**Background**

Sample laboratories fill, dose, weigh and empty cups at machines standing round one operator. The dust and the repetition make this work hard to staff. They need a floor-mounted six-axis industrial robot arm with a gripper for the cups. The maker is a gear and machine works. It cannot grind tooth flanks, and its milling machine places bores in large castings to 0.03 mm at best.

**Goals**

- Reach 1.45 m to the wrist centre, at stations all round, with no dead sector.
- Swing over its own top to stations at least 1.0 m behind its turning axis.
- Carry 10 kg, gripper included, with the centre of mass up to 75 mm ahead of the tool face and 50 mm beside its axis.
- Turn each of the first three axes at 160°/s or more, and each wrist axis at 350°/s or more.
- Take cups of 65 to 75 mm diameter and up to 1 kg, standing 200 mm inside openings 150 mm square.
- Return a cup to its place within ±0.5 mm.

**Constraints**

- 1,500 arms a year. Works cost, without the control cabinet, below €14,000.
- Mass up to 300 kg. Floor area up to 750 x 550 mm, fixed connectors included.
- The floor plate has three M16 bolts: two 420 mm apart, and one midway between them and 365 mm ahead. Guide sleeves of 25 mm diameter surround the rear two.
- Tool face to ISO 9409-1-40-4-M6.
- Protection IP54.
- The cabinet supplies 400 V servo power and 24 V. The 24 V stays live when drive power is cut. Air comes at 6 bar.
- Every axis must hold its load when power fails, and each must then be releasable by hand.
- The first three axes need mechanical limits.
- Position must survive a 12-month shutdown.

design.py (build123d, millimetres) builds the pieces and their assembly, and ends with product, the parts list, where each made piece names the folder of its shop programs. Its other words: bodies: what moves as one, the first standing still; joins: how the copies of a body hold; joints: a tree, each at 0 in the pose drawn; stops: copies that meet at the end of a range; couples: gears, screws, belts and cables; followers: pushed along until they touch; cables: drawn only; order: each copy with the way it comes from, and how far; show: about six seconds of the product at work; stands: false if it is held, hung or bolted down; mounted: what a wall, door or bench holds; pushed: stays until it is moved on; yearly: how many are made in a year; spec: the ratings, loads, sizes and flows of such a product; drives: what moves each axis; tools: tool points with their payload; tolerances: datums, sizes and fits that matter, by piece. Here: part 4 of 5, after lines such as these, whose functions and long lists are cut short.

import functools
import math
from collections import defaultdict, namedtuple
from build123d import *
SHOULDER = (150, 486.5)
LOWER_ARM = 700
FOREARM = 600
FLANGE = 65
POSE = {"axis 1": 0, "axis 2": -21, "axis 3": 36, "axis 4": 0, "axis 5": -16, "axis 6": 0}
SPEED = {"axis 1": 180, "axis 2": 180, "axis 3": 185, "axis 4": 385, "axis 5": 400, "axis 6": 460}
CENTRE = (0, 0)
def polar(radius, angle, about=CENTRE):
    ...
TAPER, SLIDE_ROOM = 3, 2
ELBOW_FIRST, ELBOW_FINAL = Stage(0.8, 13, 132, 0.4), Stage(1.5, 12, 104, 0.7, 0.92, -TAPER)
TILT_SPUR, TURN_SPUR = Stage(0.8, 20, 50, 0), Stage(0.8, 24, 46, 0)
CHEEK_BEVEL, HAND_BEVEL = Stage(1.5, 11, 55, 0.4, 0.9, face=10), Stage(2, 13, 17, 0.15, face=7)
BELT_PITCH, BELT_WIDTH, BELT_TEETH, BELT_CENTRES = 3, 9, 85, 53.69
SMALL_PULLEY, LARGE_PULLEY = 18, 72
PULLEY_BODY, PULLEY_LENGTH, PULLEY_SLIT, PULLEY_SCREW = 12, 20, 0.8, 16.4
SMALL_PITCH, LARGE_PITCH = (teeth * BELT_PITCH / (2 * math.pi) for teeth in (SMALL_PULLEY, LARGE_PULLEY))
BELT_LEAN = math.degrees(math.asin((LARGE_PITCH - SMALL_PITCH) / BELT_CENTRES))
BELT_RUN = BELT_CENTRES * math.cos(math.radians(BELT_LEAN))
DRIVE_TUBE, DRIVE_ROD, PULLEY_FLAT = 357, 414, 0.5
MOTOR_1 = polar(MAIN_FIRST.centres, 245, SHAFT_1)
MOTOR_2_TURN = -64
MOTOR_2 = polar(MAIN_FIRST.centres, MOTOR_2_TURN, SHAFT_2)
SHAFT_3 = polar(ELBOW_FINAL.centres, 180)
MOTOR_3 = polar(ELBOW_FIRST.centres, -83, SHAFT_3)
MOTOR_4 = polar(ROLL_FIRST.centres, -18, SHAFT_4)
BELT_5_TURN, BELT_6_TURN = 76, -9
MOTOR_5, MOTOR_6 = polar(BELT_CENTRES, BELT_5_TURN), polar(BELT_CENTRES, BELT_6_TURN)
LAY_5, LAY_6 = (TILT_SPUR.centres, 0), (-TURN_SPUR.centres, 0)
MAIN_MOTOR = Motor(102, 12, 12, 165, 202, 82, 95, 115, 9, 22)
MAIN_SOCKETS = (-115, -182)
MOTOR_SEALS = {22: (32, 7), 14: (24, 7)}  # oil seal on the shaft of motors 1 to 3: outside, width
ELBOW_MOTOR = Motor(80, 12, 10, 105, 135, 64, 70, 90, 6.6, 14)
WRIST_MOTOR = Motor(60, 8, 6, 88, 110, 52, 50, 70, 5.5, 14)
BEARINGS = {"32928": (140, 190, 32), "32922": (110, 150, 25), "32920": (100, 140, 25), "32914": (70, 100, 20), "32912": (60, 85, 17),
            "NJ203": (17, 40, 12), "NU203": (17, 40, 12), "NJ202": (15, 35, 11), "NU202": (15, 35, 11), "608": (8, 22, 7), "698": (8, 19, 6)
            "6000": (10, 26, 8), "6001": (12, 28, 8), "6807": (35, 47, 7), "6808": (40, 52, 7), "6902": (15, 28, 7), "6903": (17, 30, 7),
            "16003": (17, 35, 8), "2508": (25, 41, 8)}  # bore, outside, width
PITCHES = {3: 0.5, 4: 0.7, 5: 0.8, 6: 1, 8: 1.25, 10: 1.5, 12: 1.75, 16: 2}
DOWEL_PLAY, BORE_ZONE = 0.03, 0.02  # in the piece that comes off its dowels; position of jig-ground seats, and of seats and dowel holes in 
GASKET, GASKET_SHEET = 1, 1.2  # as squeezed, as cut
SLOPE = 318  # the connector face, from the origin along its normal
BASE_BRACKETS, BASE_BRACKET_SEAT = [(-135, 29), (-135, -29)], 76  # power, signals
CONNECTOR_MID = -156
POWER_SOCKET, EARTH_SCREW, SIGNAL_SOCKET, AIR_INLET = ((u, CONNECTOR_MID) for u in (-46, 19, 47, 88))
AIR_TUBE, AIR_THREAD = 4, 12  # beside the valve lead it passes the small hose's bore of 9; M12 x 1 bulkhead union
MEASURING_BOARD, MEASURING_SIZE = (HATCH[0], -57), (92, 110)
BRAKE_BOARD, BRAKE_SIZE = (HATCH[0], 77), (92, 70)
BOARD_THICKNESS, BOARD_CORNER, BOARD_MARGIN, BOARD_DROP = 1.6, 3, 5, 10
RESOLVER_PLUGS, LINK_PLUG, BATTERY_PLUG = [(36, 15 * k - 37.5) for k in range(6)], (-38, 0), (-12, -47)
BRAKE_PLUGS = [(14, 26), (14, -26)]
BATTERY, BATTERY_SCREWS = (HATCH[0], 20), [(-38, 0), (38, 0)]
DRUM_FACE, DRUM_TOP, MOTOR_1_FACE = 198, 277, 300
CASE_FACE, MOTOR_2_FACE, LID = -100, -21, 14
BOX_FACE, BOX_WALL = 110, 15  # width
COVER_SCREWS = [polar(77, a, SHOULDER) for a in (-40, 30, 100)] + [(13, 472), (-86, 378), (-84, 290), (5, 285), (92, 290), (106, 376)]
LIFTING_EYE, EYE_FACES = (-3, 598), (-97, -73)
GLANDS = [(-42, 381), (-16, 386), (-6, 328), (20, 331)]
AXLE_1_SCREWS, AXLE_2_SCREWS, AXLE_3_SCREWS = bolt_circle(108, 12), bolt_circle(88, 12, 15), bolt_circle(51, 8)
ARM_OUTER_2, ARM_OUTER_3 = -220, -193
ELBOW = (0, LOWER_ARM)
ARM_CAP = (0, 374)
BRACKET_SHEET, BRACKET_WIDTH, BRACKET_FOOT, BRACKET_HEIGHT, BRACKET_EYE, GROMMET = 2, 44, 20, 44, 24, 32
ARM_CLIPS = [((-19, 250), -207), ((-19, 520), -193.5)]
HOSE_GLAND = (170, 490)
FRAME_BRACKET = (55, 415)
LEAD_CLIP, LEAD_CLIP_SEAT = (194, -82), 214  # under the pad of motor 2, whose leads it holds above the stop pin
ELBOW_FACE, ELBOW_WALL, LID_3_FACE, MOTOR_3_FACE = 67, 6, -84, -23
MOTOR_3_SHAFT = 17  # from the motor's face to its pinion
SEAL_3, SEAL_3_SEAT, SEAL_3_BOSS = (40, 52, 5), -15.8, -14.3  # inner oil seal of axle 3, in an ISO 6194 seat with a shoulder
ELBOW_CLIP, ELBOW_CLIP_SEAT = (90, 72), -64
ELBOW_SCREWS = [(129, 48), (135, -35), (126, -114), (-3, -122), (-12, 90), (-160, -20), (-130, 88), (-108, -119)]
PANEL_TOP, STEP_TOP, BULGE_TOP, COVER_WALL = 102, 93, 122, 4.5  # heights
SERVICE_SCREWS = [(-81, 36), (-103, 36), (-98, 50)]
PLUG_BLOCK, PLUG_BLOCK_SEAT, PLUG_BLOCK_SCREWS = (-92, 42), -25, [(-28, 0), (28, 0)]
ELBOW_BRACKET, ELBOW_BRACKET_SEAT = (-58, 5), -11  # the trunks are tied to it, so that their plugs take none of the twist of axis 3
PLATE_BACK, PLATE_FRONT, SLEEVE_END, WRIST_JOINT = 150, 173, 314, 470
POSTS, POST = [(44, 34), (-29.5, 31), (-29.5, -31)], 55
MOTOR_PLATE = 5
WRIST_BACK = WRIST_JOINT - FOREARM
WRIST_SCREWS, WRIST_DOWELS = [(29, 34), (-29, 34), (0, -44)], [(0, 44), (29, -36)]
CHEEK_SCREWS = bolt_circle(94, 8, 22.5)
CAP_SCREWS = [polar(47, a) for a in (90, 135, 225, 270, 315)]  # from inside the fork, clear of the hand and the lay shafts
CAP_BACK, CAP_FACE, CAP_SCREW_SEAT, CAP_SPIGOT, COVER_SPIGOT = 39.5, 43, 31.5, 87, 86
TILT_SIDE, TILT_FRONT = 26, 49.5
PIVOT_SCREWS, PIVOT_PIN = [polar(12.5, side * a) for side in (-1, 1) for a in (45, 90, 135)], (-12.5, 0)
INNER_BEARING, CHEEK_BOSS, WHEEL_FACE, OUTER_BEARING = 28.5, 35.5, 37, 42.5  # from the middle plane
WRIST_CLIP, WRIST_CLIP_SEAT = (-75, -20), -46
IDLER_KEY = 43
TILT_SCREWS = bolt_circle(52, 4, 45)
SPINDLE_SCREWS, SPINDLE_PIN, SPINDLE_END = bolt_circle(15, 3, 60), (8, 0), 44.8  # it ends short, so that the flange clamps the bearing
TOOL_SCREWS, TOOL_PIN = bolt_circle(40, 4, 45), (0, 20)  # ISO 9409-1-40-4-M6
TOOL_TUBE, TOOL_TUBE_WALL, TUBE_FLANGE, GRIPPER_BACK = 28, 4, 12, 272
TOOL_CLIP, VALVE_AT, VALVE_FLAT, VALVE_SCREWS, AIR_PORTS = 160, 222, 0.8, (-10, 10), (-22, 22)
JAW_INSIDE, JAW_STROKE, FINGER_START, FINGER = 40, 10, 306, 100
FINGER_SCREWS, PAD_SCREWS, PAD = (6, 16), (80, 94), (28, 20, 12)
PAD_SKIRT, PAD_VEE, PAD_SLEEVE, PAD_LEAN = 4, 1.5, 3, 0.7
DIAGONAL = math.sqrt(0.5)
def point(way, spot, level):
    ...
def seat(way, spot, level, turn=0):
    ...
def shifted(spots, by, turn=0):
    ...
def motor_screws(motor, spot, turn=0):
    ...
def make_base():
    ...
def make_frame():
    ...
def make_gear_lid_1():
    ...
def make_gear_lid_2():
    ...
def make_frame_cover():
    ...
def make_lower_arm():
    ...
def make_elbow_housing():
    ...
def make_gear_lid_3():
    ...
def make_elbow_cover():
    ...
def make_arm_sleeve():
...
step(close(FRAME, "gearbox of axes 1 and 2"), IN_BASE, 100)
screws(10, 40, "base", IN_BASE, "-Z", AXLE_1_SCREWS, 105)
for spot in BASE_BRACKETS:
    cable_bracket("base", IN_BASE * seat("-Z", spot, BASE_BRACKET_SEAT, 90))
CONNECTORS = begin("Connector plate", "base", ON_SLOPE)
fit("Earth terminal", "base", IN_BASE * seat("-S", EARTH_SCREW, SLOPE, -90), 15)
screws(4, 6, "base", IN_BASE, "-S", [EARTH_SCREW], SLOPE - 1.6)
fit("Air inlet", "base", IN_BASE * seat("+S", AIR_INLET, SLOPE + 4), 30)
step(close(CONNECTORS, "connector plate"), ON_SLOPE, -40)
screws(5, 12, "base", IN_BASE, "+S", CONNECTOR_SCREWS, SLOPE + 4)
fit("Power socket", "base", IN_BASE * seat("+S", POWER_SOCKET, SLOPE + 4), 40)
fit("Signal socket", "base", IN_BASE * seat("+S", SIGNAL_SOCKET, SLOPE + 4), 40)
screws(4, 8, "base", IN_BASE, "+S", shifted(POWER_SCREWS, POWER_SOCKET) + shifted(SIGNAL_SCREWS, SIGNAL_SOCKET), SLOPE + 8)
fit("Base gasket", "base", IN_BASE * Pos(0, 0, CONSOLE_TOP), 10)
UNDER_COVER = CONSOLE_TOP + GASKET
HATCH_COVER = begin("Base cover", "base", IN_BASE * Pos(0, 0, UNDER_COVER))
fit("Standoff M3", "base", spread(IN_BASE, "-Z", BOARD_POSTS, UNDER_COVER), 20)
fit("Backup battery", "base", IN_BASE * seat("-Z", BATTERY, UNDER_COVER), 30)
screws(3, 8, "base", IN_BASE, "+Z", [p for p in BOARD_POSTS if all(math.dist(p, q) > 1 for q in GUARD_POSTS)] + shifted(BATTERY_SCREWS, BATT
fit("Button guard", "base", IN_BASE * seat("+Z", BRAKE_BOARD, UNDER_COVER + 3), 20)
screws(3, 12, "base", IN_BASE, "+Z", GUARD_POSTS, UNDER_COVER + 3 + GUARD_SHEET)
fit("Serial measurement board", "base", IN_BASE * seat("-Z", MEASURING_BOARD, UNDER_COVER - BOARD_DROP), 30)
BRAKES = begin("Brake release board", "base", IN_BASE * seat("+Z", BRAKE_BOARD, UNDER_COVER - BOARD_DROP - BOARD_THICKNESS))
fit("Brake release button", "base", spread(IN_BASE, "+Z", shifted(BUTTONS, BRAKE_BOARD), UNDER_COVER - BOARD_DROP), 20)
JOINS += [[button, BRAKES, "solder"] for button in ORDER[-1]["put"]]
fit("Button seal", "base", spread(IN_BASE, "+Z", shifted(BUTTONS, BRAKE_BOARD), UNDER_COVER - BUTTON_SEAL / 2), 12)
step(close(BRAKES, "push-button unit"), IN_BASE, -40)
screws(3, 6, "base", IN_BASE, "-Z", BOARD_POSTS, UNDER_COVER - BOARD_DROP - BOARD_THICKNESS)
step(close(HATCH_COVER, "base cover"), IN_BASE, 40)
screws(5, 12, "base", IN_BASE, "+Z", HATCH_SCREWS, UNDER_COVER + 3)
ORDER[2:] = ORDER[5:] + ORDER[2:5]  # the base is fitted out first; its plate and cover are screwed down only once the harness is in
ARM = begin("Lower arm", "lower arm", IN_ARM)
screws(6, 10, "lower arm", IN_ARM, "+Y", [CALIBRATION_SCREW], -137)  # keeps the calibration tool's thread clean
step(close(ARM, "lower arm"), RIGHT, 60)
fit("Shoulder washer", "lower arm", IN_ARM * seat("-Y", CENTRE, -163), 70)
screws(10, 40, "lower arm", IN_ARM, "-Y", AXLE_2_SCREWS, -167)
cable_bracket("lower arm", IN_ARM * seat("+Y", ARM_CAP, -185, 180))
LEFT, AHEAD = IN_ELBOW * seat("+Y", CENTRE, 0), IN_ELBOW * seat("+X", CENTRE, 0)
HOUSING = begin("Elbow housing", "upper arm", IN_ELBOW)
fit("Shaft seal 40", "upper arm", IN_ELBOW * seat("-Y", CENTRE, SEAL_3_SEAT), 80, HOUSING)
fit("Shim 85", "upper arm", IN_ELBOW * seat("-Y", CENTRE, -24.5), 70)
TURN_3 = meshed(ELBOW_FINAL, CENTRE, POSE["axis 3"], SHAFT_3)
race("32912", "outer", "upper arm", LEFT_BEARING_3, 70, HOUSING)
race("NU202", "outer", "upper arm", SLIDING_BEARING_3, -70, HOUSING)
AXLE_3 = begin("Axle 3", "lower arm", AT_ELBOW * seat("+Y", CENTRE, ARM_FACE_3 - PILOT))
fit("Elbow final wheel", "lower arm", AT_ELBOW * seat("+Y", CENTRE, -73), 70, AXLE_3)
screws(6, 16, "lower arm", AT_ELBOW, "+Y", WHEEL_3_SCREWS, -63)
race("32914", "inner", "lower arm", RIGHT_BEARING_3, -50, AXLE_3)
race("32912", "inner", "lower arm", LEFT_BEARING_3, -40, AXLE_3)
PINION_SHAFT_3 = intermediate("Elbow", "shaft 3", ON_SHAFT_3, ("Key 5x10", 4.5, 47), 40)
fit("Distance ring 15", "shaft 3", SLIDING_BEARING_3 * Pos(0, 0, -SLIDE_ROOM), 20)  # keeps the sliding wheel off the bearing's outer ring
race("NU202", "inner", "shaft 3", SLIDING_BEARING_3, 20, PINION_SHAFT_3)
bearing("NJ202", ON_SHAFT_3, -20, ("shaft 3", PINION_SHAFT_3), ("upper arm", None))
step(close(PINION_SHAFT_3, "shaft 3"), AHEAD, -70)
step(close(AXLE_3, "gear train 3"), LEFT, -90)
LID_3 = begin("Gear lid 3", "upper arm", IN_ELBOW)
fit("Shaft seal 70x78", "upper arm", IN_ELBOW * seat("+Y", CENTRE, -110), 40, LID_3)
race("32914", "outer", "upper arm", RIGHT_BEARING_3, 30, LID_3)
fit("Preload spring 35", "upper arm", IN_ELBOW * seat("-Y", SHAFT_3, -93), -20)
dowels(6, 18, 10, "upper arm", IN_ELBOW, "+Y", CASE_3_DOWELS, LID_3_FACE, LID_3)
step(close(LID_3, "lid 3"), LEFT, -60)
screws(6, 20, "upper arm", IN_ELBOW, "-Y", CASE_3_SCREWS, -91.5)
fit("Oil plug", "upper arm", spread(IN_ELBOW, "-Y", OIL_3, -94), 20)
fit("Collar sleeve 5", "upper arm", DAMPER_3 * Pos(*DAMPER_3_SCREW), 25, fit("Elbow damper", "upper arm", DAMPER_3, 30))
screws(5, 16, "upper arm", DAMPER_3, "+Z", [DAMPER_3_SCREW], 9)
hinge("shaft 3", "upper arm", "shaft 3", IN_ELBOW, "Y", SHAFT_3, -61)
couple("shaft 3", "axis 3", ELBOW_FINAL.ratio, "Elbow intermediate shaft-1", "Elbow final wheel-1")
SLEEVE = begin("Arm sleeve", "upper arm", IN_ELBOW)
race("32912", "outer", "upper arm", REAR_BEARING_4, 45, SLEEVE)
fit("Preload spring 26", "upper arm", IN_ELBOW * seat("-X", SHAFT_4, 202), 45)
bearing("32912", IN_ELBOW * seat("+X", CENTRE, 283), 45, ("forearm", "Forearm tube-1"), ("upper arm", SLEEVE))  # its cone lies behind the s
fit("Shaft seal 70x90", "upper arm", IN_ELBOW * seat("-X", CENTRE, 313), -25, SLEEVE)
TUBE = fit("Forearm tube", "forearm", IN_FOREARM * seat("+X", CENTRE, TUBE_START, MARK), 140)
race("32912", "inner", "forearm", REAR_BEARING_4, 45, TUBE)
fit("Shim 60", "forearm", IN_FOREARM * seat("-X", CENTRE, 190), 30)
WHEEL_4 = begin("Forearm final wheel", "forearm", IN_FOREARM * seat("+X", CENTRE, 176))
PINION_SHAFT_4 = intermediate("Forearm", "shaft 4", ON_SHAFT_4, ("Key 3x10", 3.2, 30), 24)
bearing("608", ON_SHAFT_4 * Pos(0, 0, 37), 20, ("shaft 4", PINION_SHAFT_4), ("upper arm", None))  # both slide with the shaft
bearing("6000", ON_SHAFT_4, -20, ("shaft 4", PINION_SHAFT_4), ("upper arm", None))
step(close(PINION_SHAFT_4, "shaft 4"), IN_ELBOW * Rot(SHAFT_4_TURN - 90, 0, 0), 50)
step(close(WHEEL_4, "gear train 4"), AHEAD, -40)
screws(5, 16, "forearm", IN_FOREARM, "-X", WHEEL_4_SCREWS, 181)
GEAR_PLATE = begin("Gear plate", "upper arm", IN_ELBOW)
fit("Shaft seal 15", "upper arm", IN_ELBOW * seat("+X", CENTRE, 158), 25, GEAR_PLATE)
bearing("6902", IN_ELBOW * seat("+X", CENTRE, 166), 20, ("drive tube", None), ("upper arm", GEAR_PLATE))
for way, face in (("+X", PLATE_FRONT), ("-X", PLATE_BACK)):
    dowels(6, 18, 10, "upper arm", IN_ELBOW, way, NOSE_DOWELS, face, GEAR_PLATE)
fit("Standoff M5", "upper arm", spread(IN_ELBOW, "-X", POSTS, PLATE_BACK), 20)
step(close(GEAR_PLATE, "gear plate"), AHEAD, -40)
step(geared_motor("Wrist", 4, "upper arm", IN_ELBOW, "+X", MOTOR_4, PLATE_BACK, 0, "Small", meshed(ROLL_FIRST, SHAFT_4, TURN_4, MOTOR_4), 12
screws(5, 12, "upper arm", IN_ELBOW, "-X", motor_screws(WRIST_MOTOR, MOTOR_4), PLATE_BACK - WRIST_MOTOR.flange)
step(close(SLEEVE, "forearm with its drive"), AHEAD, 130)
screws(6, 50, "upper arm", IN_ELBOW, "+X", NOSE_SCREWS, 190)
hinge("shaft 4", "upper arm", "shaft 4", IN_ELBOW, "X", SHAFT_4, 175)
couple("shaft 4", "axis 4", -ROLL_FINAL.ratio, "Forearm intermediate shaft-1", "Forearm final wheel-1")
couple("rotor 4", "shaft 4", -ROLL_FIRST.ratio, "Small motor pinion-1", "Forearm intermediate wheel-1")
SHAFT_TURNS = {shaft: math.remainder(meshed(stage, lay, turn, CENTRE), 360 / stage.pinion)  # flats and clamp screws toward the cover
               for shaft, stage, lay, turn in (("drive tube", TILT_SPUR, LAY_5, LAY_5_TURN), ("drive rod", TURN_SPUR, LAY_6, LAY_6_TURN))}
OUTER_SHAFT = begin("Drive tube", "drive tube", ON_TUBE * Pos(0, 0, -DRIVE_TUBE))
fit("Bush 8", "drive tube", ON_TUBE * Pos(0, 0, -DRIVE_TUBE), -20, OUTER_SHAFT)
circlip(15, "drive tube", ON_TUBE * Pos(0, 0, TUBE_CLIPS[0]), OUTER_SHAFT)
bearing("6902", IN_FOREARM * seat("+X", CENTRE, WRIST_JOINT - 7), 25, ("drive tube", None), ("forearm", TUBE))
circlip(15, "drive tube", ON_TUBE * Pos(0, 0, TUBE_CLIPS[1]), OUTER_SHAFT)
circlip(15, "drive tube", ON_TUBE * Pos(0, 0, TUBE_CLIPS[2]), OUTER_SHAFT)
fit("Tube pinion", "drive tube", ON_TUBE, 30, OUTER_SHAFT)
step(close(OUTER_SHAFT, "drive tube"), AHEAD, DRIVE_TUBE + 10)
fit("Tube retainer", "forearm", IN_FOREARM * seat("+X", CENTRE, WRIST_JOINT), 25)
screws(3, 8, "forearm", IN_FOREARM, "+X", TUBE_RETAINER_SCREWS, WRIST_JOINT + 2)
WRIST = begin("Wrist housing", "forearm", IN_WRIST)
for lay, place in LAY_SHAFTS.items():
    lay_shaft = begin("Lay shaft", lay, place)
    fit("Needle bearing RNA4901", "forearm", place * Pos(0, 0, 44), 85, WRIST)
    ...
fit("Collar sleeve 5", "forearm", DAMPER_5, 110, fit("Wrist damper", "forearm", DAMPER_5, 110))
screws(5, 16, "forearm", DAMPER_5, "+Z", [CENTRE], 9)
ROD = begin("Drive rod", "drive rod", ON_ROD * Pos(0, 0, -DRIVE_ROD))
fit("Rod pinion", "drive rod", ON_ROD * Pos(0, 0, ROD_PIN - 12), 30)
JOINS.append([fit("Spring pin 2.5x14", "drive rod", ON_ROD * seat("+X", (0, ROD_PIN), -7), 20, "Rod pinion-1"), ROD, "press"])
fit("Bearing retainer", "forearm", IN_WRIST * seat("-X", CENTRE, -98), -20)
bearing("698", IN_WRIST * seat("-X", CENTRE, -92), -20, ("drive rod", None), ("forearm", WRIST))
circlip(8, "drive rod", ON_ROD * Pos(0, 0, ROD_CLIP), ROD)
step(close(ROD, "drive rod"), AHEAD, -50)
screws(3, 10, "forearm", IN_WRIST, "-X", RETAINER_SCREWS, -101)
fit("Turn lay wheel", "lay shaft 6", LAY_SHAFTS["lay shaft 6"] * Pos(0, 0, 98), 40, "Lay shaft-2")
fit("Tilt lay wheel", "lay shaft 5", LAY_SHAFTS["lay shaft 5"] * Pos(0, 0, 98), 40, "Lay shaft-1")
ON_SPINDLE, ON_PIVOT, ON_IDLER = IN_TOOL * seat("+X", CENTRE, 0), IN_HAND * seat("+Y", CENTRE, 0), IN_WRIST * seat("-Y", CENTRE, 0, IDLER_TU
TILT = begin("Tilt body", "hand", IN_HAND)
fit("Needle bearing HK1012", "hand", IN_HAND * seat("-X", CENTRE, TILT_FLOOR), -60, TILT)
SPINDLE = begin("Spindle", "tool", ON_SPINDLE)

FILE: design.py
fit("Shim 25", "tool", ON_SPINDLE * Pos(0, 0, 39.5), 20)
bearing("2508", ON_SPINDLE * Pos(0, 0, 40), 20, ("tool", SPINDLE), ("hand", TILT))
fit("Dowel 4x12", "tool", ON_SPINDLE * seat("Z", SPINDLE_PIN, 39), 20, SPINDLE)
step(close(SPINDLE, "spindle"), ON_SPINDLE, 60)
CAP = fit("Bearing cap", "hand", IN_HAND * seat("+X", CENTRE, 0), 20)
screws(3, 8, "hand", IN_HAND, "+X", TILT_SCREWS, 52.8)
fit("Shaft seal 30", "hand", IN_HAND * seat("-X", CENTRE, 55.5), -15, CAP)
fit("Tool flange", "tool", ON_SPINDLE, 25)
screws(4, 16, "tool", ON_SPINDLE, "+Z", SPINDLE_SCREWS, 54.5)
step(close(TILT, "hand"), ON_SPINDLE, 90)
PIVOT = begin("Pivot shaft", "hand", ON_PIVOT)
fit("Dowel 6x24", "hand", ON_PIVOT * seat("Z", PIVOT_PIN, TILT_SIDE - 8), 30, PIVOT)
bearing("6807", ON_PIVOT * Pos(0, 0, INNER_BEARING), 20, ("hand", PIVOT), ("forearm", WRIST))
fit("Shim 35", "hand", ON_PIVOT * Pos(0, 0, WHEEL_FACE - 1.5), 20)
step(close(PIVOT, "pivot of the hand"), ON_PIVOT, 45)
TILT_WHEEL = fit("Tilt bevel wheel", "hand", ON_PIVOT * Pos(0, 0, TILT_SPUR.centres), 30)
screws(5, 25, "hand", ON_PIVOT, "+Z", PIVOT_SCREWS, TILT_SPUR.centres + 15)
bearing("6808", ON_PIVOT * Pos(0, 0, OUTER_BEARING), 15, ("hand", TILT_WHEEL), ("forearm", "Wrist cap-1"))
IDLER = begin("Hand bevel pinion", "idler", ON_IDLER)
bearing("6903", ON_IDLER * Pos(0, 0, TILT_SIDE - 7), 35, ("idler", IDLER), ("hand", None))
fit("Distance ring 17", "idler", ON_IDLER * Pos(0, 0, TILT_SIDE), 30)
bearing("16003", ON_IDLER * Pos(0, 0, INNER_BEARING), 30, ("idler", IDLER), ("forearm", WRIST))
fit("Shim 16", "idler", ON_IDLER * Pos(0, 0, WHEEL_FACE - 0.5), 20)
step(put("Key 5x10", "idler", ON_IDLER * Pos(5, 0, IDLER_KEY)), ON_IDLER * Rot(0, 90, 0), 20)
TURN_WHEEL = fit("Cheek bevel wheel", "idler", ON_IDLER * Pos(0, 0, TILT_SPUR.centres), 25, IDLER)
bearing("6808", ON_IDLER * Pos(0, 0, OUTER_BEARING), 15, ("idler", TURN_WHEEL), ("forearm", "Wrist cover-1"))
step(close(IDLER, "idler"), ON_IDLER, 50)
for place in (ON_PIVOT, ON_IDLER):
    fit("Shim 52", "forearm", place * Pos(0, 0, OUTER_BEARING + 7), 15)
fit("Wrist cap", "forearm", IN_WRIST * seat("+Y", CENTRE, 0), 20)
for spot in CAP_SCREWS:
    detour(put("Screw M3x16", "forearm", IN_WRIST * seat("-Y", spot, CAP_SCREW_SEAT)), IN_WRIST, (0, -30, 0), (0, 0, math.copysign(30, spot[1])))
fit("Wrist cover", "forearm", IN_WRIST * seat("-Y", CENTRE, 0), 20)
screws(3, 8, "forearm", IN_WRIST, "-Y", CHEEK_SCREWS, -49)
dowels(6, 18, 10, "forearm", IN_WRIST, "-X", WRIST_DOWELS, WRIST_BACK, WRIST)
step(close(WRIST, "wrist"), AHEAD, DRIVE_ROD)
screws(8, 25, "forearm", IN_WRIST, "+X", WRIST_SCREWS, -118, singly=True)
hinge("lay shaft 5", "forearm", "lay shaft 5", IN_WRIST, "X", LAY_5, -70)
hinge("lay shaft 6", "forearm", "lay shaft 6", IN_WRIST, "X", LAY_6, -70)
hinge("drive tube", "forearm", "drive tube", IN_WRIST, "X", CENTRE, WRIST_BACK - 3)
hinge("drive rod", "forearm", "drive rod", IN_WRIST, "X", CENTRE, -95)
hinge("idler", "hand", "idler", IN_WRIST, "Y", CENTRE, -22)
couple("lay shaft 5", "axis 5", CHEEK_BEVEL.ratio, "Lay shaft-1", TILT_WHEEL)
couple("drive tube", "lay shaft 5", -TILT_SPUR.ratio, "Tube pinion-1", "Tilt lay wheel-1")
couple("idler", "axis 6", HAND_BEVEL.ratio, IDLER, SPINDLE)
couple("lay shaft 6", "idler", -CHEEK_BEVEL.ratio, "Lay shaft-2", TURN_WHEEL)
couple("drive rod", "lay shaft 6", -TURN_SPUR.ratio, "Rod pinion-1", "Turn lay wheel-1")

# ---- belt drives of axes 5 and 6, motor 3 and the joint to the lower arm
MOTOR_SEAT = PLATE_BACK - POST - MOTOR_PLATE
FIRST_GROOVE = {}  # of each large pulley, in degrees from its flat
BELT_DRIVES = ((5, "drive tube", "Tube pulley", MOTOR_5, BELT_5_TURN, 118), (6, "drive rod", "Rod pulley", MOTOR_6, BELT_6_TURN, 97))
for number, driven, name, spot, turn, level in BELT_DRIVES:
    on_flat = SHAFT_TURNS[driven] + POSE["axis 4"]
    place, FIRST_GROOVE[name] = IN_ELBOW * seat("+X", CENTRE, level, on_flat), math.remainder(turn + 90 - BELT_LEAN - on_flat, 360 / LARGE_PULLEY)
    pulley = begin(name, driven, place)
    clamp_pulley(name, driven, place, f"{driven.capitalize()}-1")  # its screw is tightened once it is on the shaft, by a straight key from the cover's side
    detour(close(pulley, name.lower()), IN_ELBOW, (70 - level, 0, 0), (0, 120, 0))
detour(put("Motor plate", "upper arm", IN_ELBOW * seat("+X", CENTRE, MOTOR_SEAT)), IN_ELBOW, (0, 30, 0), (-30, 0, 0), (0, 100, 0))
fit("Countersunk screw M5x12", "upper arm", spread(IN_ELBOW, "-X", POSTS, MOTOR_SEAT), 14)
for number, driven, name, spot, turn, level in BELT_DRIVES:
    rotor, groove = f"rotor {number}", turn + 90 - BELT_LEAN + math.degrees(BELT_RUN / SMALL_PITCH)
    place = IN_ELBOW * (seat("-X", spot, level + PULLEY_BODY, groove) if number == 5 else seat("+X", spot, level, groove))
    motor_case = begin("Wrist servo motor", "upper arm", IN_ELBOW * seat("+X", spot, MOTOR_SEAT))
    unit, motor_shaft = ORDER[-1], put("Belt motor shaft", rotor, IN_ELBOW * seat("+X", spot, MOTOR_SEAT, groove))
    pulley = fit("Motor pulley", rotor, place, -45 if number == 5 else 45)
    clamp_pulley("Motor pulley", rotor, place, motor_shaft[0])
    detour(close(motor_case, f"motor {number}"), IN_ELBOW, (-45, 0, 0), (0, 6, 0), (0, 0, -4 if number == 5 else 0.5), (0, 104, 0))
    unit["put"] += motor_shaft
    for y, z in motor_screws(WRIST_MOTOR, spot):  # the screw beside axle 3 is put in from under the motor
        way_out = [(-14, 0, 0), (0, 0, -14), (0, 110, 0)] if y < 0 and z < spot[1] else [(-125, 0, 0)]
        detour(put("Washer screw M4x12", "upper arm", IN_ELBOW * seat("-X", (y, z), MOTOR_SEAT - WRIST_MOTOR.flange)), IN_ELBOW, *way_out)
    belt = put("Timing belt", "upper arm", IN_ELBOW * seat("+X", CENTRE, level + (PULLEY_BODY - BELT_WIDTH) / 2, turn))
    ORDER.append({"put": belt, "in_place": "wound"})  # endless: hung on the large pulley before the motor plate, slipped over the small one now
    hinge(rotor, "upper arm", rotor, IN_ELBOW, "X", spot, MOTOR_SEAT - 20)
    COUPLES.append({"follows": rotor, "drive": driven, "between": [pulley, f"{name}-1"], "belt": belt[0]})  # axis 4 adds its own turn to the pulley
fit("Harness plug block", "upper arm", IN_ELBOW * seat("+Y", PLUG_BLOCK, PLUG_BLOCK_SEAT), 110)
screws(4, 12, "upper arm", IN_ELBOW, "+Y", shifted(PLUG_BLOCK_SCREWS, PLUG_BLOCK), PLUG_BLOCK_SEAT + 6)
cable_bracket("upper arm", IN_ELBOW * seat("+Y", ELBOW_BRACKET, ELBOW_BRACKET_SEAT, 90), screw_travel=90)
step(geared_motor("Elbow", 3, "upper arm", IN_ELBOW, "-Y", MOTOR_3, MOTOR_3_FACE, 90, "Small", meshed(ELBOW_FIRST, SHAFT_3, TURN_3, MOTOR_3), MOTOR_3_SHAFT), LEFT, 140)
screws(6, 20, "upper arm", IN_ELBOW, "+Y", motor_screws(ELBOW_MOTOR, MOTOR_3), MOTOR_3_FACE + ELBOW_MOTOR.flange)
couple("rotor 3", "shaft 3", -ELBOW_FIRST.ratio, "Small motor pinion-2", "Elbow intermediate wheel-1")
step(close(HOUSING, "upper arm"), LEFT, 60)
fit("Elbow washer", "lower arm", AT_ELBOW * seat("-Y", CENTRE, -131), 75)
screws(8, 30, "lower arm", AT_ELBOW, "-Y", AXLE_3_SCREWS, -134)

# ---- covers and caps, after the harness is drawn in
fit("Elbow gasket", "upper arm", IN_ELBOW * seat("-Y", CENTRE, ELBOW_FACE + GASKET_SHEET), -60)
step(put("Elbow cover", "upper arm", IN_ELBOW), LEFT, 60)
screws(6, 20, "upper arm", IN_ELBOW, "+Y", ELBOW_SCREWS, ELBOW_FACE + 10)
fit("Service plate", "upper arm", IN_ELBOW * seat("-Y", CENTRE, STEP_TOP + 3), -40)
fit("Button screw M5x12", "upper arm", spread(IN_ELBOW, "+Y", SERVICE_SCREWS, STEP_TOP + 3), 20)
fit("Frame gasket", "frame", IN_FRAME * seat("-Y", CENTRE, BOX_FACE + GASKET_SHEET), -30)
step(put("Frame cover", "frame", IN_FRAME), RIGHT, -40)
screws(6, 20, "frame", IN_FRAME, "+Y", COVER_SCREWS, BOX_FACE + 10)
fit("Hose gland M25", "frame", IN_FRAME * seat("+Y", HOSE_GLAND, BOX_FACE + 14.5), 20)
fit("End cap 120", "lower arm", [IN_ARM * seat("-Y", CENTRE, ARM_OUTER_2), IN_ARM * seat("-Y", ELBOW, ARM_OUTER_3)], 20, ARM)
fit("End cap 75", "lower arm", IN_ARM * seat("+Y", ARM_CAP, -130), 20, ARM)
for spot, level in ARM_CLIPS:
    hose_clip("Hose clip", "lower arm", IN_ARM * seat("-Y", spot, level))
REDUCER = (ELBOW_CLIP_SEAT - 11.5, ELBOW_CLIP[1] + 18)
ON_ELBOW = hose_clip("Hose clip", "upper arm", IN_ELBOW * seat("-Y", ELBOW_CLIP, ELBOW_CLIP_SEAT, 90))
JOINS.append([fit("Hose reducer", "upper arm", IN_ELBOW * seat("+X", REDUCER, ELBOW_CLIP[0]), 30), ON_ELBOW, "clamp"])
hose_clip("Small hose clip", "forearm", IN_WRIST * seat("-Y", WRIST_CLIP, WRIST_CLIP_SEAT, -90))
fit("Hose clip", "frame", IN_FRAME * seat("-Z", LEAD_CLIP, LEAD_CLIP_SEAT, 180), 20)
detour(put("Screw M5x12", "frame", IN_FRAME * seat("-Z", LEAD_CLIP, LEAD_CLIP_SEAT - 2)), IN_FRAME, (0, 0, -35), (0, -160, 0))  # in from the right, over the base

# ---- gripper
ON_FLANGE, ON_GRIPPER = IN_TOOL * seat("+X", CENTRE, FLANGE), IN_TOOL * seat("+X", CENTRE, GRIPPER_BACK)
EXTENSION = begin("Tool tube", "tool", ON_FLANGE * Pos(0, 0, TUBE_FLANGE))
for place in (ON_FLANGE, ON_GRIPPER * Rot(0, 180, 0)):
    end_flange = fit("Tube flange", "tool", place, -40)
    JOINS += [[end_flange, EXTENSION, "glue"], [fit("Spring pin 4x28", "tool", place * seat("+X", (0, TUBE_FLANGE + 14), -14), 40, end_flange), EXTENSION, "press"]]
fit("Dowel 6x12", "tool", ON_FLANGE * seat("-Z", TOOL_PIN, 6), 20, "Tube flange-1")
JAWS = {"left jaw": ON_GRIPPER, "right jaw": ON_GRIPPER * Rot(0, 0, 180)}
step(put("Gripper body", "tool", ON_GRIPPER) + [put("Gripper jaw", jaw, place)[0] for jaw, place in JAWS.items()], ON_GRIPPER, 30)
screws(6, 20, "tool", ON_GRIPPER, "-Z", TOOL_SCREWS, -TUBE_FLANGE, singly=True)
for jaw, place in JAWS.items():
    on_finger = place * seat("-X", (0, FINGER_START - GRIPPER_BACK), JAW_INSIDE + 16, 90)
    finger = begin("Finger", jaw, on_finger)
    pad = fit("Finger pad", jaw, on_finger * Pos(sum(PAD_SCREWS) / 2, 0, 8), 15)
    fit("Collar sleeve 3", jaw, spread(on_finger, "+Z", [(x, 0) for x in PAD_SCREWS], 8), 15, pad)
    screws(3, 10, jaw, on_finger, "+Z", [(x, 0) for x in PAD_SCREWS], 8 + PAD_SLEEVE)
    step(close(finger, f"finger of the {jaw}"), on_finger, -25)
    screws(4, 16, jaw, on_finger, "-Z", [(x, 0) for x in FINGER_SCREWS], 0)
    JOINTS.append({"name": jaw, "type": "slide", "on": "tool", "moves": jaw, "at": at(place, 0, 13, 20), "axis": toward(place, 1, 0, 0), "range": [-JAW_STROKE, 0]})
COUPLES.append({"follows": "right jaw", "drive": "left jaw", "ratio": 1, "between": ["Gripper jaw-2", "Gripper jaw-1"], "unit": True})
fit("Speed controller", "tool", [ON_GRIPPER * seat("+Y", (x, 20), 26, 90) for x in AIR_PORTS], 15)
ON_VALVE = IN_TOOL * Pos(VALVE_AT, 0, TOOL_TUBE / 2 - VALVE_FLAT)
fit("Solenoid valve", "tool", ON_VALVE, 30)

screws(3, 30, "tool", ON_VALVE, "+Z", [(x, 0) for x in VALVE_SCREWS], 26)
step(close(EXTENSION, "gripper"), ON_FLANGE, 30)
screws(6, 20, "tool", ON_FLANGE, "+Z", TOOL_SCREWS, TUBE_FLANGE, singly=True)
hose_clip("Small hose clip", "tool", IN_TOOL * seat("+Z", (TOOL_CLIP, 0), TOOL_TUBE / 2 - VALVE_FLAT, -90))


# ================================================================ cables
FRAMES = {"base": IN_BASE, "frame": IN_FRAME, "lower arm": IN_ARM, "upper arm": IN_ELBOW, "forearm": IN_FOREARM, "tool": IN_TOOL}
UP, DOWN, FORE, AFT, PORT, STARBOARD = (0, 0, 1), (0, 0, -1), (1, 0, 0), (-1, 0, 0), (0, 1, 0), (0, -1, 0)
INWARD = (DIAGONAL, 0, -DIAGONAL)
GLAND_MOUTH = -117


def run(body, *points):
    return [[body, at(FRAMES[body], p), toward(FRAMES[body], Vector(way).normalized())] for p, way in points]


def cable(d, *runs, finish="black rubber"):
    return {"d": d, "finish": finish, "through": sum(runs, [])}


def behind(socket, u=0, v=0, depth=14):
    return point("S", (socket[0] + u, socket[1] + v), SLOPE - depth), INWARD


def up_axle_1(bracket, across, above, u, v):
    """Through one of the base's brackets, to which it is tied, and up into the first axle."""
    (x, y), z = BASE_BRACKETS[bracket], BASE_BRACKET_SEAT - BRACKET_EYE + above
    return [((x, y + across, z), FORE), ((x + 30, y + across, z), FORE), ((u - 60, (y + across + 3 * v) / 4, z), (1, (v - y - across) / 90, 0)), ((u, v, 115), UP)]


def trunk(d, start, side):
    """Through the three hollow axles to the plug block in the elbow."""
    (x, z), eye = FRAME_BRACKET, BRACKET_EYE - 185
    elbow_eye = (ELBOW_BRACKET[0] + BRACKET_FOOT / 2 + BRACKET_SHEET, ELBOW_BRACKET_SEAT + BRACKET_EYE, ELBOW_BRACKET[1] + side)
    return cable(d, run("base", *start, *up_axle_1(side < 0, 0, 6.5, 8, side)),
                 run("frame", ((8, side, 310), UP), ((x + side, BRACKET_EYE - 8, z - 5), UP), ((x + side, BRACKET_EYE - 8, z + 20), UP), ((92, 76, SHOULDER[1] - side), (1, 0.6, 0.1)),
                     ((SHOULDER[0], 25, SHOULDER[1] - side), STARBOARD)),
                 run("lower arm", ((side, -144, 0), STARBOARD), ((side, -191, 47), UP), ((side, -176, 220), UP), ((side, eye, ARM_CAP[1] - 12), UP), ((side, eye, ARM_CAP[1] + 38), UP),
                     ((side, -168, LOWER_ARM - 45), UP), ((side, -123, LOWER_ARM), PORT)),
                 run("upper arm", ((0, -32, side), PORT), (elbow_eye, AFT), ((PLUG_BLOCK[0] + 1.5 * side, 10, PLUG_BLOCK[1] - 14), (-0.8, 0, 1))))


def main_motor_lead(start, k, *outside):
    """Power (even k) or resolver lead, through axle 1 and a gland to motor 1 or 2."""
    (x, z), (u, v) = GLANDS[k], ((-20, 7), (-20, -7), (-10, 18), (-11, -17))[k]
    return cable(7 if k % 2 else 10, run("base", *start, *up_axle_1(k % 2, 5.4 if k in (1, 2) else -5.4, -7, u, v)),
                 run("frame", ((u, v, 295), UP), ((x, -66, z), STARBOARD), ((x, GLAND_MOUTH, z), STARBOARD), *outside))


def to_motor_1(k):
    """The leads turn back below the lower arm's rearmost place, and rise only inboard of it."""
    x, z = MOTOR_1[0] + 63, MOTOR_1_FACE - MAIN_SOCKETS[k]
    (start, level), back = GLANDS[k], x - 14 * k
    turn = [(((start + back) / 2, GLAND_MOUTH - (start - back) / 2, level), AFT), ((back, GLAND_MOUTH, level), PORT)]
    rise = [(((back + x) / 2, -80, (level + z) / 2), (0.2, 0, 1))] if k else []
    return [*turn, *rise, ((x, MOTOR_1[1] - 15, z), PORT)]


def to_motor_2(k):
    """Round the drum, and side by side through the clip under the motor's pad."""
    y, way = MOTOR_2_FACE - MAIN_SOCKETS[k], polar(1, MOTOR_2_TURN + 90)
    x, z = polar(-15, MOTOR_2_TURN + 90, polar(-63, MOTOR_2_TURN, MOTOR_2))
    u, v = polar((-3.6, 5.1)[k], -45, (LEAD_CLIP[0] - 18, LEAD_CLIP_SEAT - 11.5))
    return [((45 + 14 * k, -166, 285 + 4 * k), (1, 0, -1.1)), ((130 + 5 * k, -141 - 8 * k, 212), (1, 0.4, -0.4)), *[((u, LEAD_CLIP[1] + side, v), PORT) for side in (-8, 8)],
            ((u - 2, y - 60, v + 6), (-0.1, 1, 0.3)), ((152, y, 270), UP), ((x, y, z), (way[0], 0, way[1]))]


def to_hose(d, start, side):
    """The gripper's air or valve lead, through axle 1 to the gland in the frame cover."""
    x, z = HOSE_GLAND[0], HOSE_GLAND[1] - side / 6
    return cable(d, run("base", start, *up_axle_1(0, math.copysign(11, side), 1.5, 12, side)),
                 run("frame", ((12, side, 300), UP), ((35, 72 + side / 3, 385), (0.5, 0.3, 1)), ((x - 35, 80 + side / 3, z - 15), (1, 0.1, 0.6)), ((x, BOX_FACE + 10, z), PORT)))


def plug(board, spot):
    """The mouth of a plug under a board; the measuring board hangs upside down."""
    return board[0] + spot[0], board[1] + (-spot[1] if board == MEASURING_BOARD else spot[1]), UNDER_COVER - BOARD_DROP - BOARD_THICKNESS - 3


def from_board(k):
    x, y, z = plug(MEASURING_BOARD, RESOLVER_PLUGS[k])
    return [((x, y, z), DOWN), ((x, y, 100), DOWN)]


def elbow_leads(k):
    """Power (k = -1) or resolver (k = 1) leads from the plug block to motors 3 to 6."""
    (x, z), back = PLUG_BLOCK, -WRIST_MOTOR.length - 6
    return [cable(7 if k < 0 else 5, run("upper arm", *points)) for points in (
        [((x + 12 * k, 25, z + 8), PORT), ((MOTOR_3[0] + 12 * k, MOTOR_3_FACE + 80, 15), DOWN), ((MOTOR_3[0] + 12 * k, MOTOR_3_FACE + 80, MOTOR_3[1] + 48), DOWN)],
        [((x + 21, 16 + 4 * k, z - 8), FORE), ((x + 52, 20 + 4 * k, z - 12), (1, 0.3, -0.6)), ((-27, 26 + 4 * k, 5), DOWN), ((-28, 24 + 6 * k, -42), (0.3, 0, -1)), ((PLATE_BACK + back, MOTOR_4[0], MOTOR_4[1] + 9 * k), FORE)],
        [((x + 21, 4, z + 5 + 4 * k), FORE), ((MOTOR_SEAT + back, MOTOR_5[0], MOTOR_5[1] + 9 * k), FORE)],
        [((x + 2, 25, z - 5 + 4 * k), PORT), ((-62, 47, z - 22 + 7 * k), (1, 0.1, -1)), ((MOTOR_SEAT + back, MOTOR_6[0], MOTOR_6[1] + 9 * k), FORE)])]


def coil(start, pitch, turns, y, z, radius=36):
    """Turns of self-retracting hose about a line along X, from the side that faces the arm."""
    return [((start + pitch * k / 4, *polar(radius, -90 * k, (y, z))), (pitch / (2 * math.pi), *polar(radius, -90 * k - 90))) for k in range(1, 4 * turns)]


WHITE = "#dcdcda plastic"
IN_WRIST_CLIP = (WRIST_CLIP_SEAT - 8.5, WRIST_CLIP[1] - 15)
HARNESS = [
    trunk(15, [behind(POWER_SOCKET, 16)], 5.7),
    trunk(11, from_board(3), -7.7),
    main_motor_lead([behind(POWER_SOCKET, 0, 7)], 0, *to_motor_1(0)),
    main_motor_lead(from_board(0), 1, *to_motor_1(1)),
    main_motor_lead([behind(POWER_SOCKET, 0, -7)], 2, *to_motor_2(0)),
    main_motor_lead(from_board(1), 3, *to_motor_2(1)),
    *elbow_leads(-1), *elbow_leads(1),
    cable(6, run("base", behind(SIGNAL_SOCKET, depth=12), ((-275, 0, 70), STARBOARD), (plug(MEASURING_BOARD, LINK_PLUG), UP))),
    cable(6, run("base", behind(POWER_SOCKET, -20), ((-250, 0, 35), PORT), (plug(BRAKE_BOARD, BRAKE_PLUGS[0]), UP))),
    cable(7, run("base", (plug(BRAKE_BOARD, BRAKE_PLUGS[1]), DOWN), ((-160, 29, 58), (1, -0.2, 0)))),  # brake pairs, into the motor leads
    *[cable(4, run("base", from_board(k)[0], from_board(3)[1])) for k in (2, 4, 5)],
    cable(3, run("base", ((BATTERY[0], BATTERY[1], UNDER_COVER - 22), DOWN), ((BATTERY[0], 4, 110), STARBOARD), (plug(MEASURING_BOARD, BATTERY_PLUG), UP))),
    cable(3, run("base", behind(POWER_SOCKET, 37), (point("S", (EARTH_SCREW[0] - 12, CONNECTOR_MID - 20), SLOPE - 32), (-0.7, 1, -0.7)),
                 (point("S", (EARTH_SCREW[0], CONNECTOR_MID - 14), SLOPE - 3), (-0.3, 0, 1))), finish="green plastic"),  # protective earth
    to_hose(AIR_TUBE, behind(AIR_INLET, depth=18), 21), to_hose(4, behind(POWER_SOCKET, 28), -21),
    # Air tube and valve lead go on in a hose outside the arm. Behind the arm it has a loop for the whole range of axis 2,
    # one for axis 3, and coils for axes 4 to 6
    cable(18, run("frame", ((HOSE_GLAND[0], BOX_FACE + 10, HOSE_GLAND[1]), PORT), ((HOSE_GLAND[0], BOX_FACE + 38, HOSE_GLAND[1]), PORT), ((160, 205, 548), UP), ((130, 140, 606), (-0.3, -1, 0.1)),
                  ((30, 0, 622), (-0.7, -1, 0)), ((LIFTING_EYE[0], -72, LIFTING_EYE[1] + 4), (-0.1, -1, -0.2)), ((-15, -170, 570), (0, -1, -0.6)),
                  ((0, -262, 460), (0.4, -0.3, -1)), ((55, -275, 415), FORE), ((105, -262, 480), (0, 0.2, 1))),
          run("lower arm", ((-1, -219, 235), UP), ((-1, -218, 265), UP), ((-1, -205.5, 505), UP), ((-1, -205, 535), UP), ((0, -275, 600), STARBOARD),
              ((0, -375, 690), UP), ((0, -280, 785), PORT), ((0, -160, 795), PORT)),
          run("upper arm", ((15, -80, 118), (1, 0.3, -0.1)), ((ELBOW_CLIP[0] - 9, *REDUCER), FORE)), finish=WHITE),
    cable(12, run("upper arm", ((ELBOW_CLIP[0] + 9, *REDUCER), FORE), ((175, -72, 104), FORE), ((300, -64, 58), (1, 0, -0.7))),
          run("forearm", *coil(350, 50, 2, -102, -8), *[((FOREARM + WRIST_CLIP[0] + x, *IN_WRIST_CLIP), FORE) for x in (-8, 8)], *coil(570, 50, 1, -106, -8)),
          run("tool", ((95, -45, -10), (1, 0.4, 0.1)), *[((TOOL_CLIP + x, -15, 21.7), FORE) for x in (-8, 8)], ((VALVE_AT - 29, -6, 24), (1, 0.5, 0))), finish=WHITE),
    *[cable(3.2, run("tool", ((VALVE_AT + 29, y / 4, 34), FORE), ((GRIPPER_BACK + 8, y, 39), (1, y / 60, 0))), finish="grey plastic") for y in AIR_PORTS],
    cable(3, run("tool", ((VALVE_AT - 20, 16, 27), PORT), ((194, 28, 0), DOWN), ((222, 20, -42), FORE), ((250, 20, -25), (0.5, 0, 0.5)), ((GRIPPER_BACK, 26, -20), FORE)), finish="dark grey plastic"),
    cable(3, run("tool", ((VALVE_AT - 29, -6, 20), AFT), ((166, -22, -10), DOWN), ((148, -24, -47), AFT), ((100, -50, 0), (-1, -0.5, 1))), finish="dark grey plastic"),
]


# ================================================================ materials and bought units
IRON, CAST_ALUMINIUM, ALUMINIUM, RUBBER = "ductile iron", "aluminium A356", "aluminium 6061-T6", "rubber NBR"
GEAR_STEEL, ALLOY_STEEL, MILD_STEEL, SHAFT_STEEL = "case-hardening steel 16MnCr5", "alloy steel 42CrMo4", "mild steel S235", "hardened shaft steel"
PAINT, STEEL = "#d6d7da paint", "ground steel"
MAIN_SERVO = "AC servo motor 400 V 1.8 kW, 5.5 N m rated, 16 N m peak, 4500 rpm, with resolver and 24 V brake 9 N m, seat for an oil seal"
ELBOW_SERVO = "AC servo motor 400 V 750 W, 2.4 N m rated, 7.2 N m peak, 4500 rpm, with resolver and 24 V brake 3.2 N m, seat for an oil seal"
WRIST_SERVO = "AC servo motor 400 V 300 W, 0.95 N m rated, 2.9 N m peak, 6000 rpm, with resolver and 24 V brake 1.3 N m"
GRIPPER = "wide parallel air gripper, two cylinders of bore 16, jaws synchronised by rack and pinion, 20 stroke, 6 bar"
BEARING_DATA = {"32928": (390, 2550), "32922": (224, 1250), "32920": (204, 1150), "32914": (112, 490), "32912": (75, 290), "NJ203": (14.3, 70), "NU203": (14.3, None),
                "NJ202": (10.2, 49), "NU202": (10.2, None), "2508": (3.83, 50), "6807": (3.9, 30), "6808": (4.2, 34), "16003": (3.25, 32)}  # static kN, grams


def made(folder, material, finish):
    return {"folder": folder, "material": material, "finish": finish}


def bought(name, material, finish, grams=None, **more):
    return {"bought": name, "material": material, "finish": finish, **({"grams": grams} if grams else {}), **more}


def bought_bearing(size):
    if size not in BEARING_DATA:
        return {"bought": f"BEARING {size}"}
    kind = {"25": "crossed roller bearing", "32": f"taper roller bearing {size},", "NJ": f"cylindrical roller bearing {size},",
            "NU": f"cylindrical roller bearing {size} C3,"}.get(size[:2], f"sealed ball bearing {size}-2RS,")
    load, grams = BEARING_DATA[size]
    return bought("{} {} x {} x {}, static {} kN".format(kind, *BEARINGS[size], load), "bearing steel 100Cr6", STEEL, grams and grams / 2)


def male(d, length, pitch=None):
    return {"male": True, "d": d, "pitch": pitch or PITCHES[d], "from": [0, 0, 0], "to": [0, 0, -length]}


def female(d, start, end):
    return {"male": False, "d": d, "pitch": PITCHES[d], "from": start, "to": end}


def bought_pulley(size):
    thread = female(size.screw, *[(x, size.offset, PULLEY_SCREW) for x in (-PULLEY_SLIT / 2, -math.sqrt((size.hub / 2) ** 2 - size.offset ** 2))])
    return bought(f"timing pulley HTD 3M, {size.teeth} teeth, 9 mm belt, clamp hub, bore {size.bore} with flat", "aluminium 7075-T6", "aluminium", threads=[thread])


def drive(number, case, shaft, rated, peak, **more):
    return {"joint": f"axis {number}", "by": [case, shaft], "rated": rated, "peak": peak, "speed": SPEED[f"axis {number}"], "brake": True, **more}


def located(way, spots, level, zone=BORE_ZONE, **size):
    return [{"at": at(Pos(), point(way, spot, level)), "position": zone, **size} for spot in spots]


def held_to(*features):
    return {"general": "ISO 2768-mK", "features": sum(features, [])}


def move(seconds, *angles, jaws=0):
    return {"move": {**dict(zip(POSE, angles)), "left jaw": jaws}, "seconds": seconds}

if __name__ == "__main__":
    assembly = Compound(children=[
        *[place * make_base() for place in PLACES["Base"]],  # Base
        *[place * make_frame() for place in PLACES["Frame"]],  # Frame
        *[place * make_gear_lid_1() for place in PLACES["Gear lid 1"]],  # Gear lid 1
        *[place * make_gear_lid_2() for place in PLACES["Gear lid 2"]],  # Gear lid 2
        *[place * make_lower_arm() for place in PLACES["Lower arm"]],  # Lower arm
        *[place * make_forearm_tube() for place in PLACES["Forearm tube"]],  # Forearm tube
        *[place * make_tilt_body() for place in PLACES["Tilt body"]],  # Tilt body
        *[place * make_frame_cover() for place in PLACES["Frame cover"]],  # Frame cover
        *[place * make_elbow_housing() for place in PLACES["Elbow housing"]],  # Elbow housing
        *[place * make_gear_lid_3() for place in PLACES["Gear lid 3"]],  # Gear lid 3
        *[place * make_elbow_cover() for place in PLACES["Elbow cover"]],  # Elbow cover
        *[place * make_arm_sleeve() for place in PLACES["Arm sleeve"]],  # Arm sleeve
        *[place * make_wrist_housing() for place in PLACES["Wrist housing"]],  # Wrist housing
        *[place * make_axle_1() for place in PLACES["Axle 1"]],  # Axle 1
        *[place * make_axle_2() for place in PLACES["Axle 2"]],  # Axle 2
        *[place * make_axle_3() for place in PLACES["Axle 3"]],  # Axle 3
        *[place * make_lay_shaft() for place in PLACES["Lay shaft"]],  # Lay shaft
        *[place * make_pivot_shaft() for place in PLACES["Pivot shaft"]],  # Pivot shaft
        *[place * make_spindle() for place in PLACES["Spindle"]],  # Spindle
        *[place * make_drive_tube() for place in PLACES["Drive tube"]],  # Drive tube
        *[place * make_tool_flange() for place in PLACES["Tool flange"]],  # Tool flange
        *[place * make_bearing_cap() for place in PLACES["Bearing cap"]],  # Bearing cap
        *[place * make_stop_pin() for place in PLACES["Stop pin"]],  # Stop pin
        *[place * make_drive_rod() for place in PLACES["Drive rod"]],  # Drive rod
        *[place * make_main_final_wheel() for place in PLACES["Main final wheel"]],  # Main final wheel
        *[place * make_elbow_final_wheel() for place in PLACES["Elbow final wheel"]],  # Elbow final wheel
        *[place * make_forearm_final_wheel() for place in PLACES["Forearm final wheel"]],  # Forearm final wheel
        *[place * make_main_intermediate_shaft() for place in PLACES["Main intermediate shaft"]],  # Main intermediate shaft
        *[place * make_elbow_intermediate_shaft() for place in PLACES["Elbow intermediate shaft"]],  # Elbow intermediate shaft
        *[place * make_forearm_intermediate_shaft() for place in PLACES["Forearm intermediate shaft"]],  # Forearm intermediate shaft
        *[place * make_main_intermediate_wheel() for place in PLACES["Main intermediate wheel"]],  # Main intermediate wheel
        *[place * make_elbow_intermediate_wheel() for place in PLACES["Elbow intermediate wheel"]],  # Elbow intermediate wheel
        *[place * make_forearm_intermediate_wheel() for place in PLACES["Forearm intermediate wheel"]],  # Forearm intermediate wheel
        *[place * make_main_motor_pinion() for place in PLACES["Main motor pinion"]],  # Main motor pinion
        *[place * make_small_motor_pinion() for place in PLACES["Small motor pinion"]],  # Small motor pinion
        *[place * make_tube_pinion() for place in PLACES["Tube pinion"]],  # Tube pinion
        *[place * make_rod_pinion() for place in PLACES["Rod pinion"]],  # Rod pinion
        *[place * make_tilt_lay_wheel() for place in PLACES["Tilt lay wheel"]],  # Tilt lay wheel
        *[place * make_turn_lay_wheel() for place in PLACES["Turn lay wheel"]],  # Turn lay wheel
        *[place * make_tilt_bevel_wheel() for place in PLACES["Tilt bevel wheel"]],  # Tilt bevel wheel
        *[place * make_cheek_bevel_wheel() for place in PLACES["Cheek bevel wheel"]],  # Cheek bevel wheel
        *[place * make_hand_bevel_pinion() for place in PLACES["Hand bevel pinion"]],  # Hand bevel pinion
        *[place * make_gear_plate() for place in PLACES["Gear plate"]],  # Gear plate
        *[place * make_wrist_cap() for place in PLACES["Wrist cap"]],  # Wrist cap
        *[place * make_wrist_cover() for place in PLACES["Wrist cover"]],  # Wrist cover
        *[place * make_spacer_tube() for place in PLACES["Spacer tube"]],  # Spacer tube
        *[place * make_tube_flange() for place in PLACES["Tube flange"]],  # Tube flange
        *[place * make_tool_tube() for place in PLACES["Tool tube"]],  # Tool tube
        *[place * make_finger() for place in PLACES["Finger"]],  # Finger
        *[place * make_finger_pad() for place in PLACES["Finger pad"]],  # Finger pad
        *[place * make_base_cover() for place in PLACES["Base cover"]],  # Base cover
        *[place * make_button_guard() for place in PLACES["Button guard"]],  # Button guard
        *[place * make_service_plate() for place in PLACES["Service plate"]],  # Service plate
        *[place * make_connector_plate() for place in PLACES["Connector plate"]],  # Connector plate
        *[place * make_gland_plate() for place in PLACES["Gland plate"]],  # Gland plate
        *[place * make_motor_plate() for place in PLACES["Motor plate"]],  # Motor plate
        *[place * make_bearing_retainer() for place in PLACES["Bearing retainer"]],  # Bearing retainer
        *[place * make_tube_retainer() for place in PLACES["Tube retainer"]],  # Tube retainer
        *[place * make_cable_bracket() for place in PLACES["Cable bracket"]],  # Cable bracket
        *[place * make_shoulder_washer() for place in PLACES["Shoulder washer"]],  # Shoulder washer
        *[place * make_elbow_washer() for place in PLACES["Elbow washer"]],  # Elbow washer
        *[place * make_stop_lever() for place in PLACES["Stop lever"]],  # Stop lever
        *[place * make_base_gasket() for place in PLACES["Base gasket"]],  # Base gasket
        *[place * make_frame_gasket() for place in PLACES["Frame gasket"]],  # Frame gasket
        *[place * make_elbow_gasket() for place in PLACES["Elbow gasket"]],  # Elbow gasket
        *[place * make_shoulder_damper() for place in PLACES["Shoulder damper"]],  # Shoulder damper
        *[place * make_elbow_damper() for place in PLACES["Elbow damper"]],  # Elbow damper
        *[place * make_wrist_damper() for place in PLACES["Wrist damper"]],  # Wrist damper
        *[place * make_serial_measurement_board() for place in PLACES["Serial measurement board"]],  # Serial measurement board
        *[place * make_brake_release_board() for place in PLACES["Brake release board"]],  # Brake release board
        *[place * make_motor_case(MAIN_MOTOR) for place in PLACES["Main servo motor"]],  # Main servo motor
        *[place * make_motor_shaft(MAIN_MOTOR, 45, "Main") for place in PLACES["Main motor shaft"]],  # Main motor shaft
        *[place * make_motor_case(ELBOW_MOTOR) for place in PLACES["Elbow servo motor"]],  # Elbow servo motor
        *[place * make_motor_shaft(ELBOW_MOTOR, MOTOR_3_SHAFT, "Small") for place in PLACES["Elbow motor shaft"]],  # Elbow motor shaft
        *[place * make_motor_case(WRIST_MOTOR) for place in PLACES["Wrist servo motor"]],  # Wrist servo motor
        *[place * make_motor_shaft(WRIST_MOTOR, 12, "Small") for place in PLACES["Wrist motor shaft"]],  # Wrist motor shaft
        *[place * make_belt_motor_shaft() for place in PLACES["Belt motor shaft"]],  # Belt motor shaft
        *[place * make_inner_ring("32928") for place in PLACES["Bearing 32928 inner ring"]],  # Bearing 32928 inner ring
        *[place * make_outer_ring("32928") for place in PLACES["Bearing 32928 outer ring"]],  # Bearing 32928 outer ring
        *[place * make_inner_ring("32922") for place in PLACES["Bearing 32922 inner ring"]],  # Bearing 32922 inner ring
        *[place * make_outer_ring("32922") for place in PLACES["Bearing 32922 outer ring"]],  # Bearing 32922 outer ring
        *[place * make_inner_ring("32920") for place in PLACES["Bearing 32920 inner ring"]],  # Bearing 32920 inner ring
        *[place * make_outer_ring("32920") for place in PLACES["Bearing 32920 outer ring"]],  # Bearing 32920 outer ring
        *[place * make_inner_ring("32914") for place in PLACES["Bearing 32914 inner ring"]],  # Bearing 32914 inner ring
        *[place * make_outer_ring("32914") for place in PLACES["Bearing 32914 outer ring"]],  # Bearing 32914 outer ring
        *[place * make_inner_ring("32912") for place in PLACES["Bearing 32912 inner ring"]],  # Bearing 32912 inner ring
        *[place * make_outer_ring("32912") for place in PLACES["Bearing 32912 outer ring"]],  # Bearing 32912 outer ring
        *[place * make_inner_ring("NJ203") for place in PLACES["Bearing NJ203 inner ring"]],  # Bearing NJ203 inner ring
        *[place * make_outer_ring("NJ203") for place in PLACES["Bearing NJ203 outer ring"]],  # Bearing NJ203 outer ring
        *[place * make_inner_ring("NU203") for place in PLACES["Bearing NU203 inner ring"]],  # Bearing NU203 inner ring
        *[place * make_outer_ring("NU203") for place in PLACES["Bearing NU203 outer ring"]],  # Bearing NU203 outer ring
        *[place * make_inner_ring("NJ202") for place in PLACES["Bearing NJ202 inner ring"]],  # Bearing NJ202 inner ring
        *[place * make_outer_ring("NJ202") for place in PLACES["Bearing NJ202 outer ring"]],  # Bearing NJ202 outer ring
        *[place * make_inner_ring("NU202") for place in PLACES["Bearing NU202 inner ring"]],  # Bearing NU202 inner ring
        *[place * make_outer_ring("NU202") for place in PLACES["Bearing NU202 outer ring"]],  # Bearing NU202 outer ring
        *[place * make_inner_ring("608") for place in PLACES["Bearing 608 inner ring"]],  # Bearing 608 inner ring
        *[place * make_outer_ring("608") for place in PLACES["Bearing 608 outer ring"]],  # Bearing 608 outer ring
        *[place * make_inner_ring("6000") for place in PLACES["Bearing 6000 inner ring"]],  # Bearing 6000 inner ring
        *[place * make_outer_ring("6000") for place in PLACES["Bearing 6000 outer ring"]],  # Bearing 6000 outer ring
        *[place * make_inner_ring("6001") for place in PLACES["Bearing 6001 inner ring"]],  # Bearing 6001 inner ring
        *[place * make_outer_ring("6001") for place in PLACES["Bearing 6001 outer ring"]],  # Bearing 6001 outer ring
        *[place * make_inner_ring("698") for place in PLACES["Bearing 698 inner ring"]],  # Bearing 698 inner ring
        *[place * make_outer_ring("698") for place in PLACES["Bearing 698 outer ring"]],  # Bearing 698 outer ring
        *[place * make_inner_ring("6902") for place in PLACES["Bearing 6902 inner ring"]],  # Bearing 6902 inner ring
        *[place * make_outer_ring("6902") for place in PLACES["Bearing 6902 outer ring"]],  # Bearing 6902 outer ring
        *[place * make_inner_ring("6903") for place in PLACES["Bearing 6903 inner ring"]],  # Bearing 6903 inner ring
        *[place * make_outer_ring("6903") for place in PLACES["Bearing 6903 outer ring"]],  # Bearing 6903 outer ring
        *[place * make_inner_ring("6807") for place in PLACES["Bearing 6807 inner ring"]],  # Bearing 6807 inner ring
        *[place * make_outer_ring("6807") for place in PLACES["Bearing 6807 outer ring"]],  # Bearing 6807 outer ring
        *[place * make_inner_ring("6808") for place in PLACES["Bearing 6808 inner ring"]],  # Bearing 6808 inner ring
        *[place * make_outer_ring("6808") for place in PLACES["Bearing 6808 outer ring"]],  # Bearing 6808 outer ring
        *[place * make_inner_ring("16003") for place in PLACES["Bearing 16003 inner ring"]],  # Bearing 16003 inner ring
        *[place * make_outer_ring("16003") for place in PLACES["Bearing 16003 outer ring"]],  # Bearing 16003 outer ring
        *[place * make_inner_ring("2508") for place in PLACES["Bearing 2508 inner ring"]],  # Bearing 2508 inner ring
        *[place * make_outer_ring("2508") for place in PLACES["Bearing 2508 outer ring"]],  # Bearing 2508 outer ring
        *[place * make_chamfered_ring(16.04, 24, 13) for place in PLACES["Needle bearing RNA4901"]],  # Needle bearing RNA4901
        *[place * make_chamfered_ring(10.04, 14, 12) for place in PLACES["Needle bearing HK1012"]],  # Needle bearing HK1012
        *[place * make_shaft_seal(140, 160, 10) for place in PLACES["Shaft seal 140"]],  # Shaft seal 140
        *[place * make_shaft_seal(110, 130, 8) for place in PLACES["Shaft seal 110"]],  # Shaft seal 110
        *[place * make_shaft_seal(100, 120, 8) for place in PLACES["Shaft seal 100"]],  # Shaft seal 100
        *[place * make_shaft_seal(70, 90, 10) for place in PLACES["Shaft seal 70x90"]],  # Shaft seal 70x90
        *[place * make_shaft_seal(70, 78, 5) for place in PLACES["Shaft seal 70x78"]],  # Shaft seal 70x78
        *[place * make_shaft_seal(*SEAL_3) for place in PLACES["Shaft seal 40"]],  # Shaft seal 40
        *[place * make_shaft_seal(30, 40, 5) for place in PLACES["Shaft seal 30"]],  # Shaft seal 30
        *[place * make_shaft_seal(15, 26, 7) for place in PLACES["Shaft seal 15"]],  # Shaft seal 15
        *[place * make_shaft_seal(22, *MOTOR_SEALS[22]) for place in PLACES["Main motor seal"]],  # Main motor seal
        *[place * make_shaft_seal(14, *MOTOR_SEALS[14]) for place in PLACES["Elbow motor seal"]],  # Elbow motor seal
        *[place * make_ring(131, 139.8, 1) for place in PLACES["Shim 140"]],  # Shim 140
        *[place * make_ring(79, 84.8, 0.5) for place in PLACES["Shim 85"]],  # Shim 85
        *[place * make_ring(60.2, 68, 1) for place in PLACES["Shim 60"]],  # Shim 60
        *[place * make_ring(47, 51.8, 0.5) for place in PLACES["Shim 52"]],  # Shim 52
        *[place * make_ring(35.2, 38.5, 1.5) for place in PLACES["Shim 35"]],  # Shim 35
        *[place * make_ring(25.2, 29, 0.5) for place in PLACES["Shim 25"]],  # Shim 25
        *[place * make_ring(17.2, 21, 2.5) for place in PLACES["Distance ring 17"]],  # Distance ring 17
        *[place * make_ring(15.2, 19, SLIDE_ROOM) for place in PLACES["Distance ring 15"]],  # Distance ring 15
        *[place * make_ring(16.2, 22, 0.5) for place in PLACES["Shim 16"]],  # Shim 16
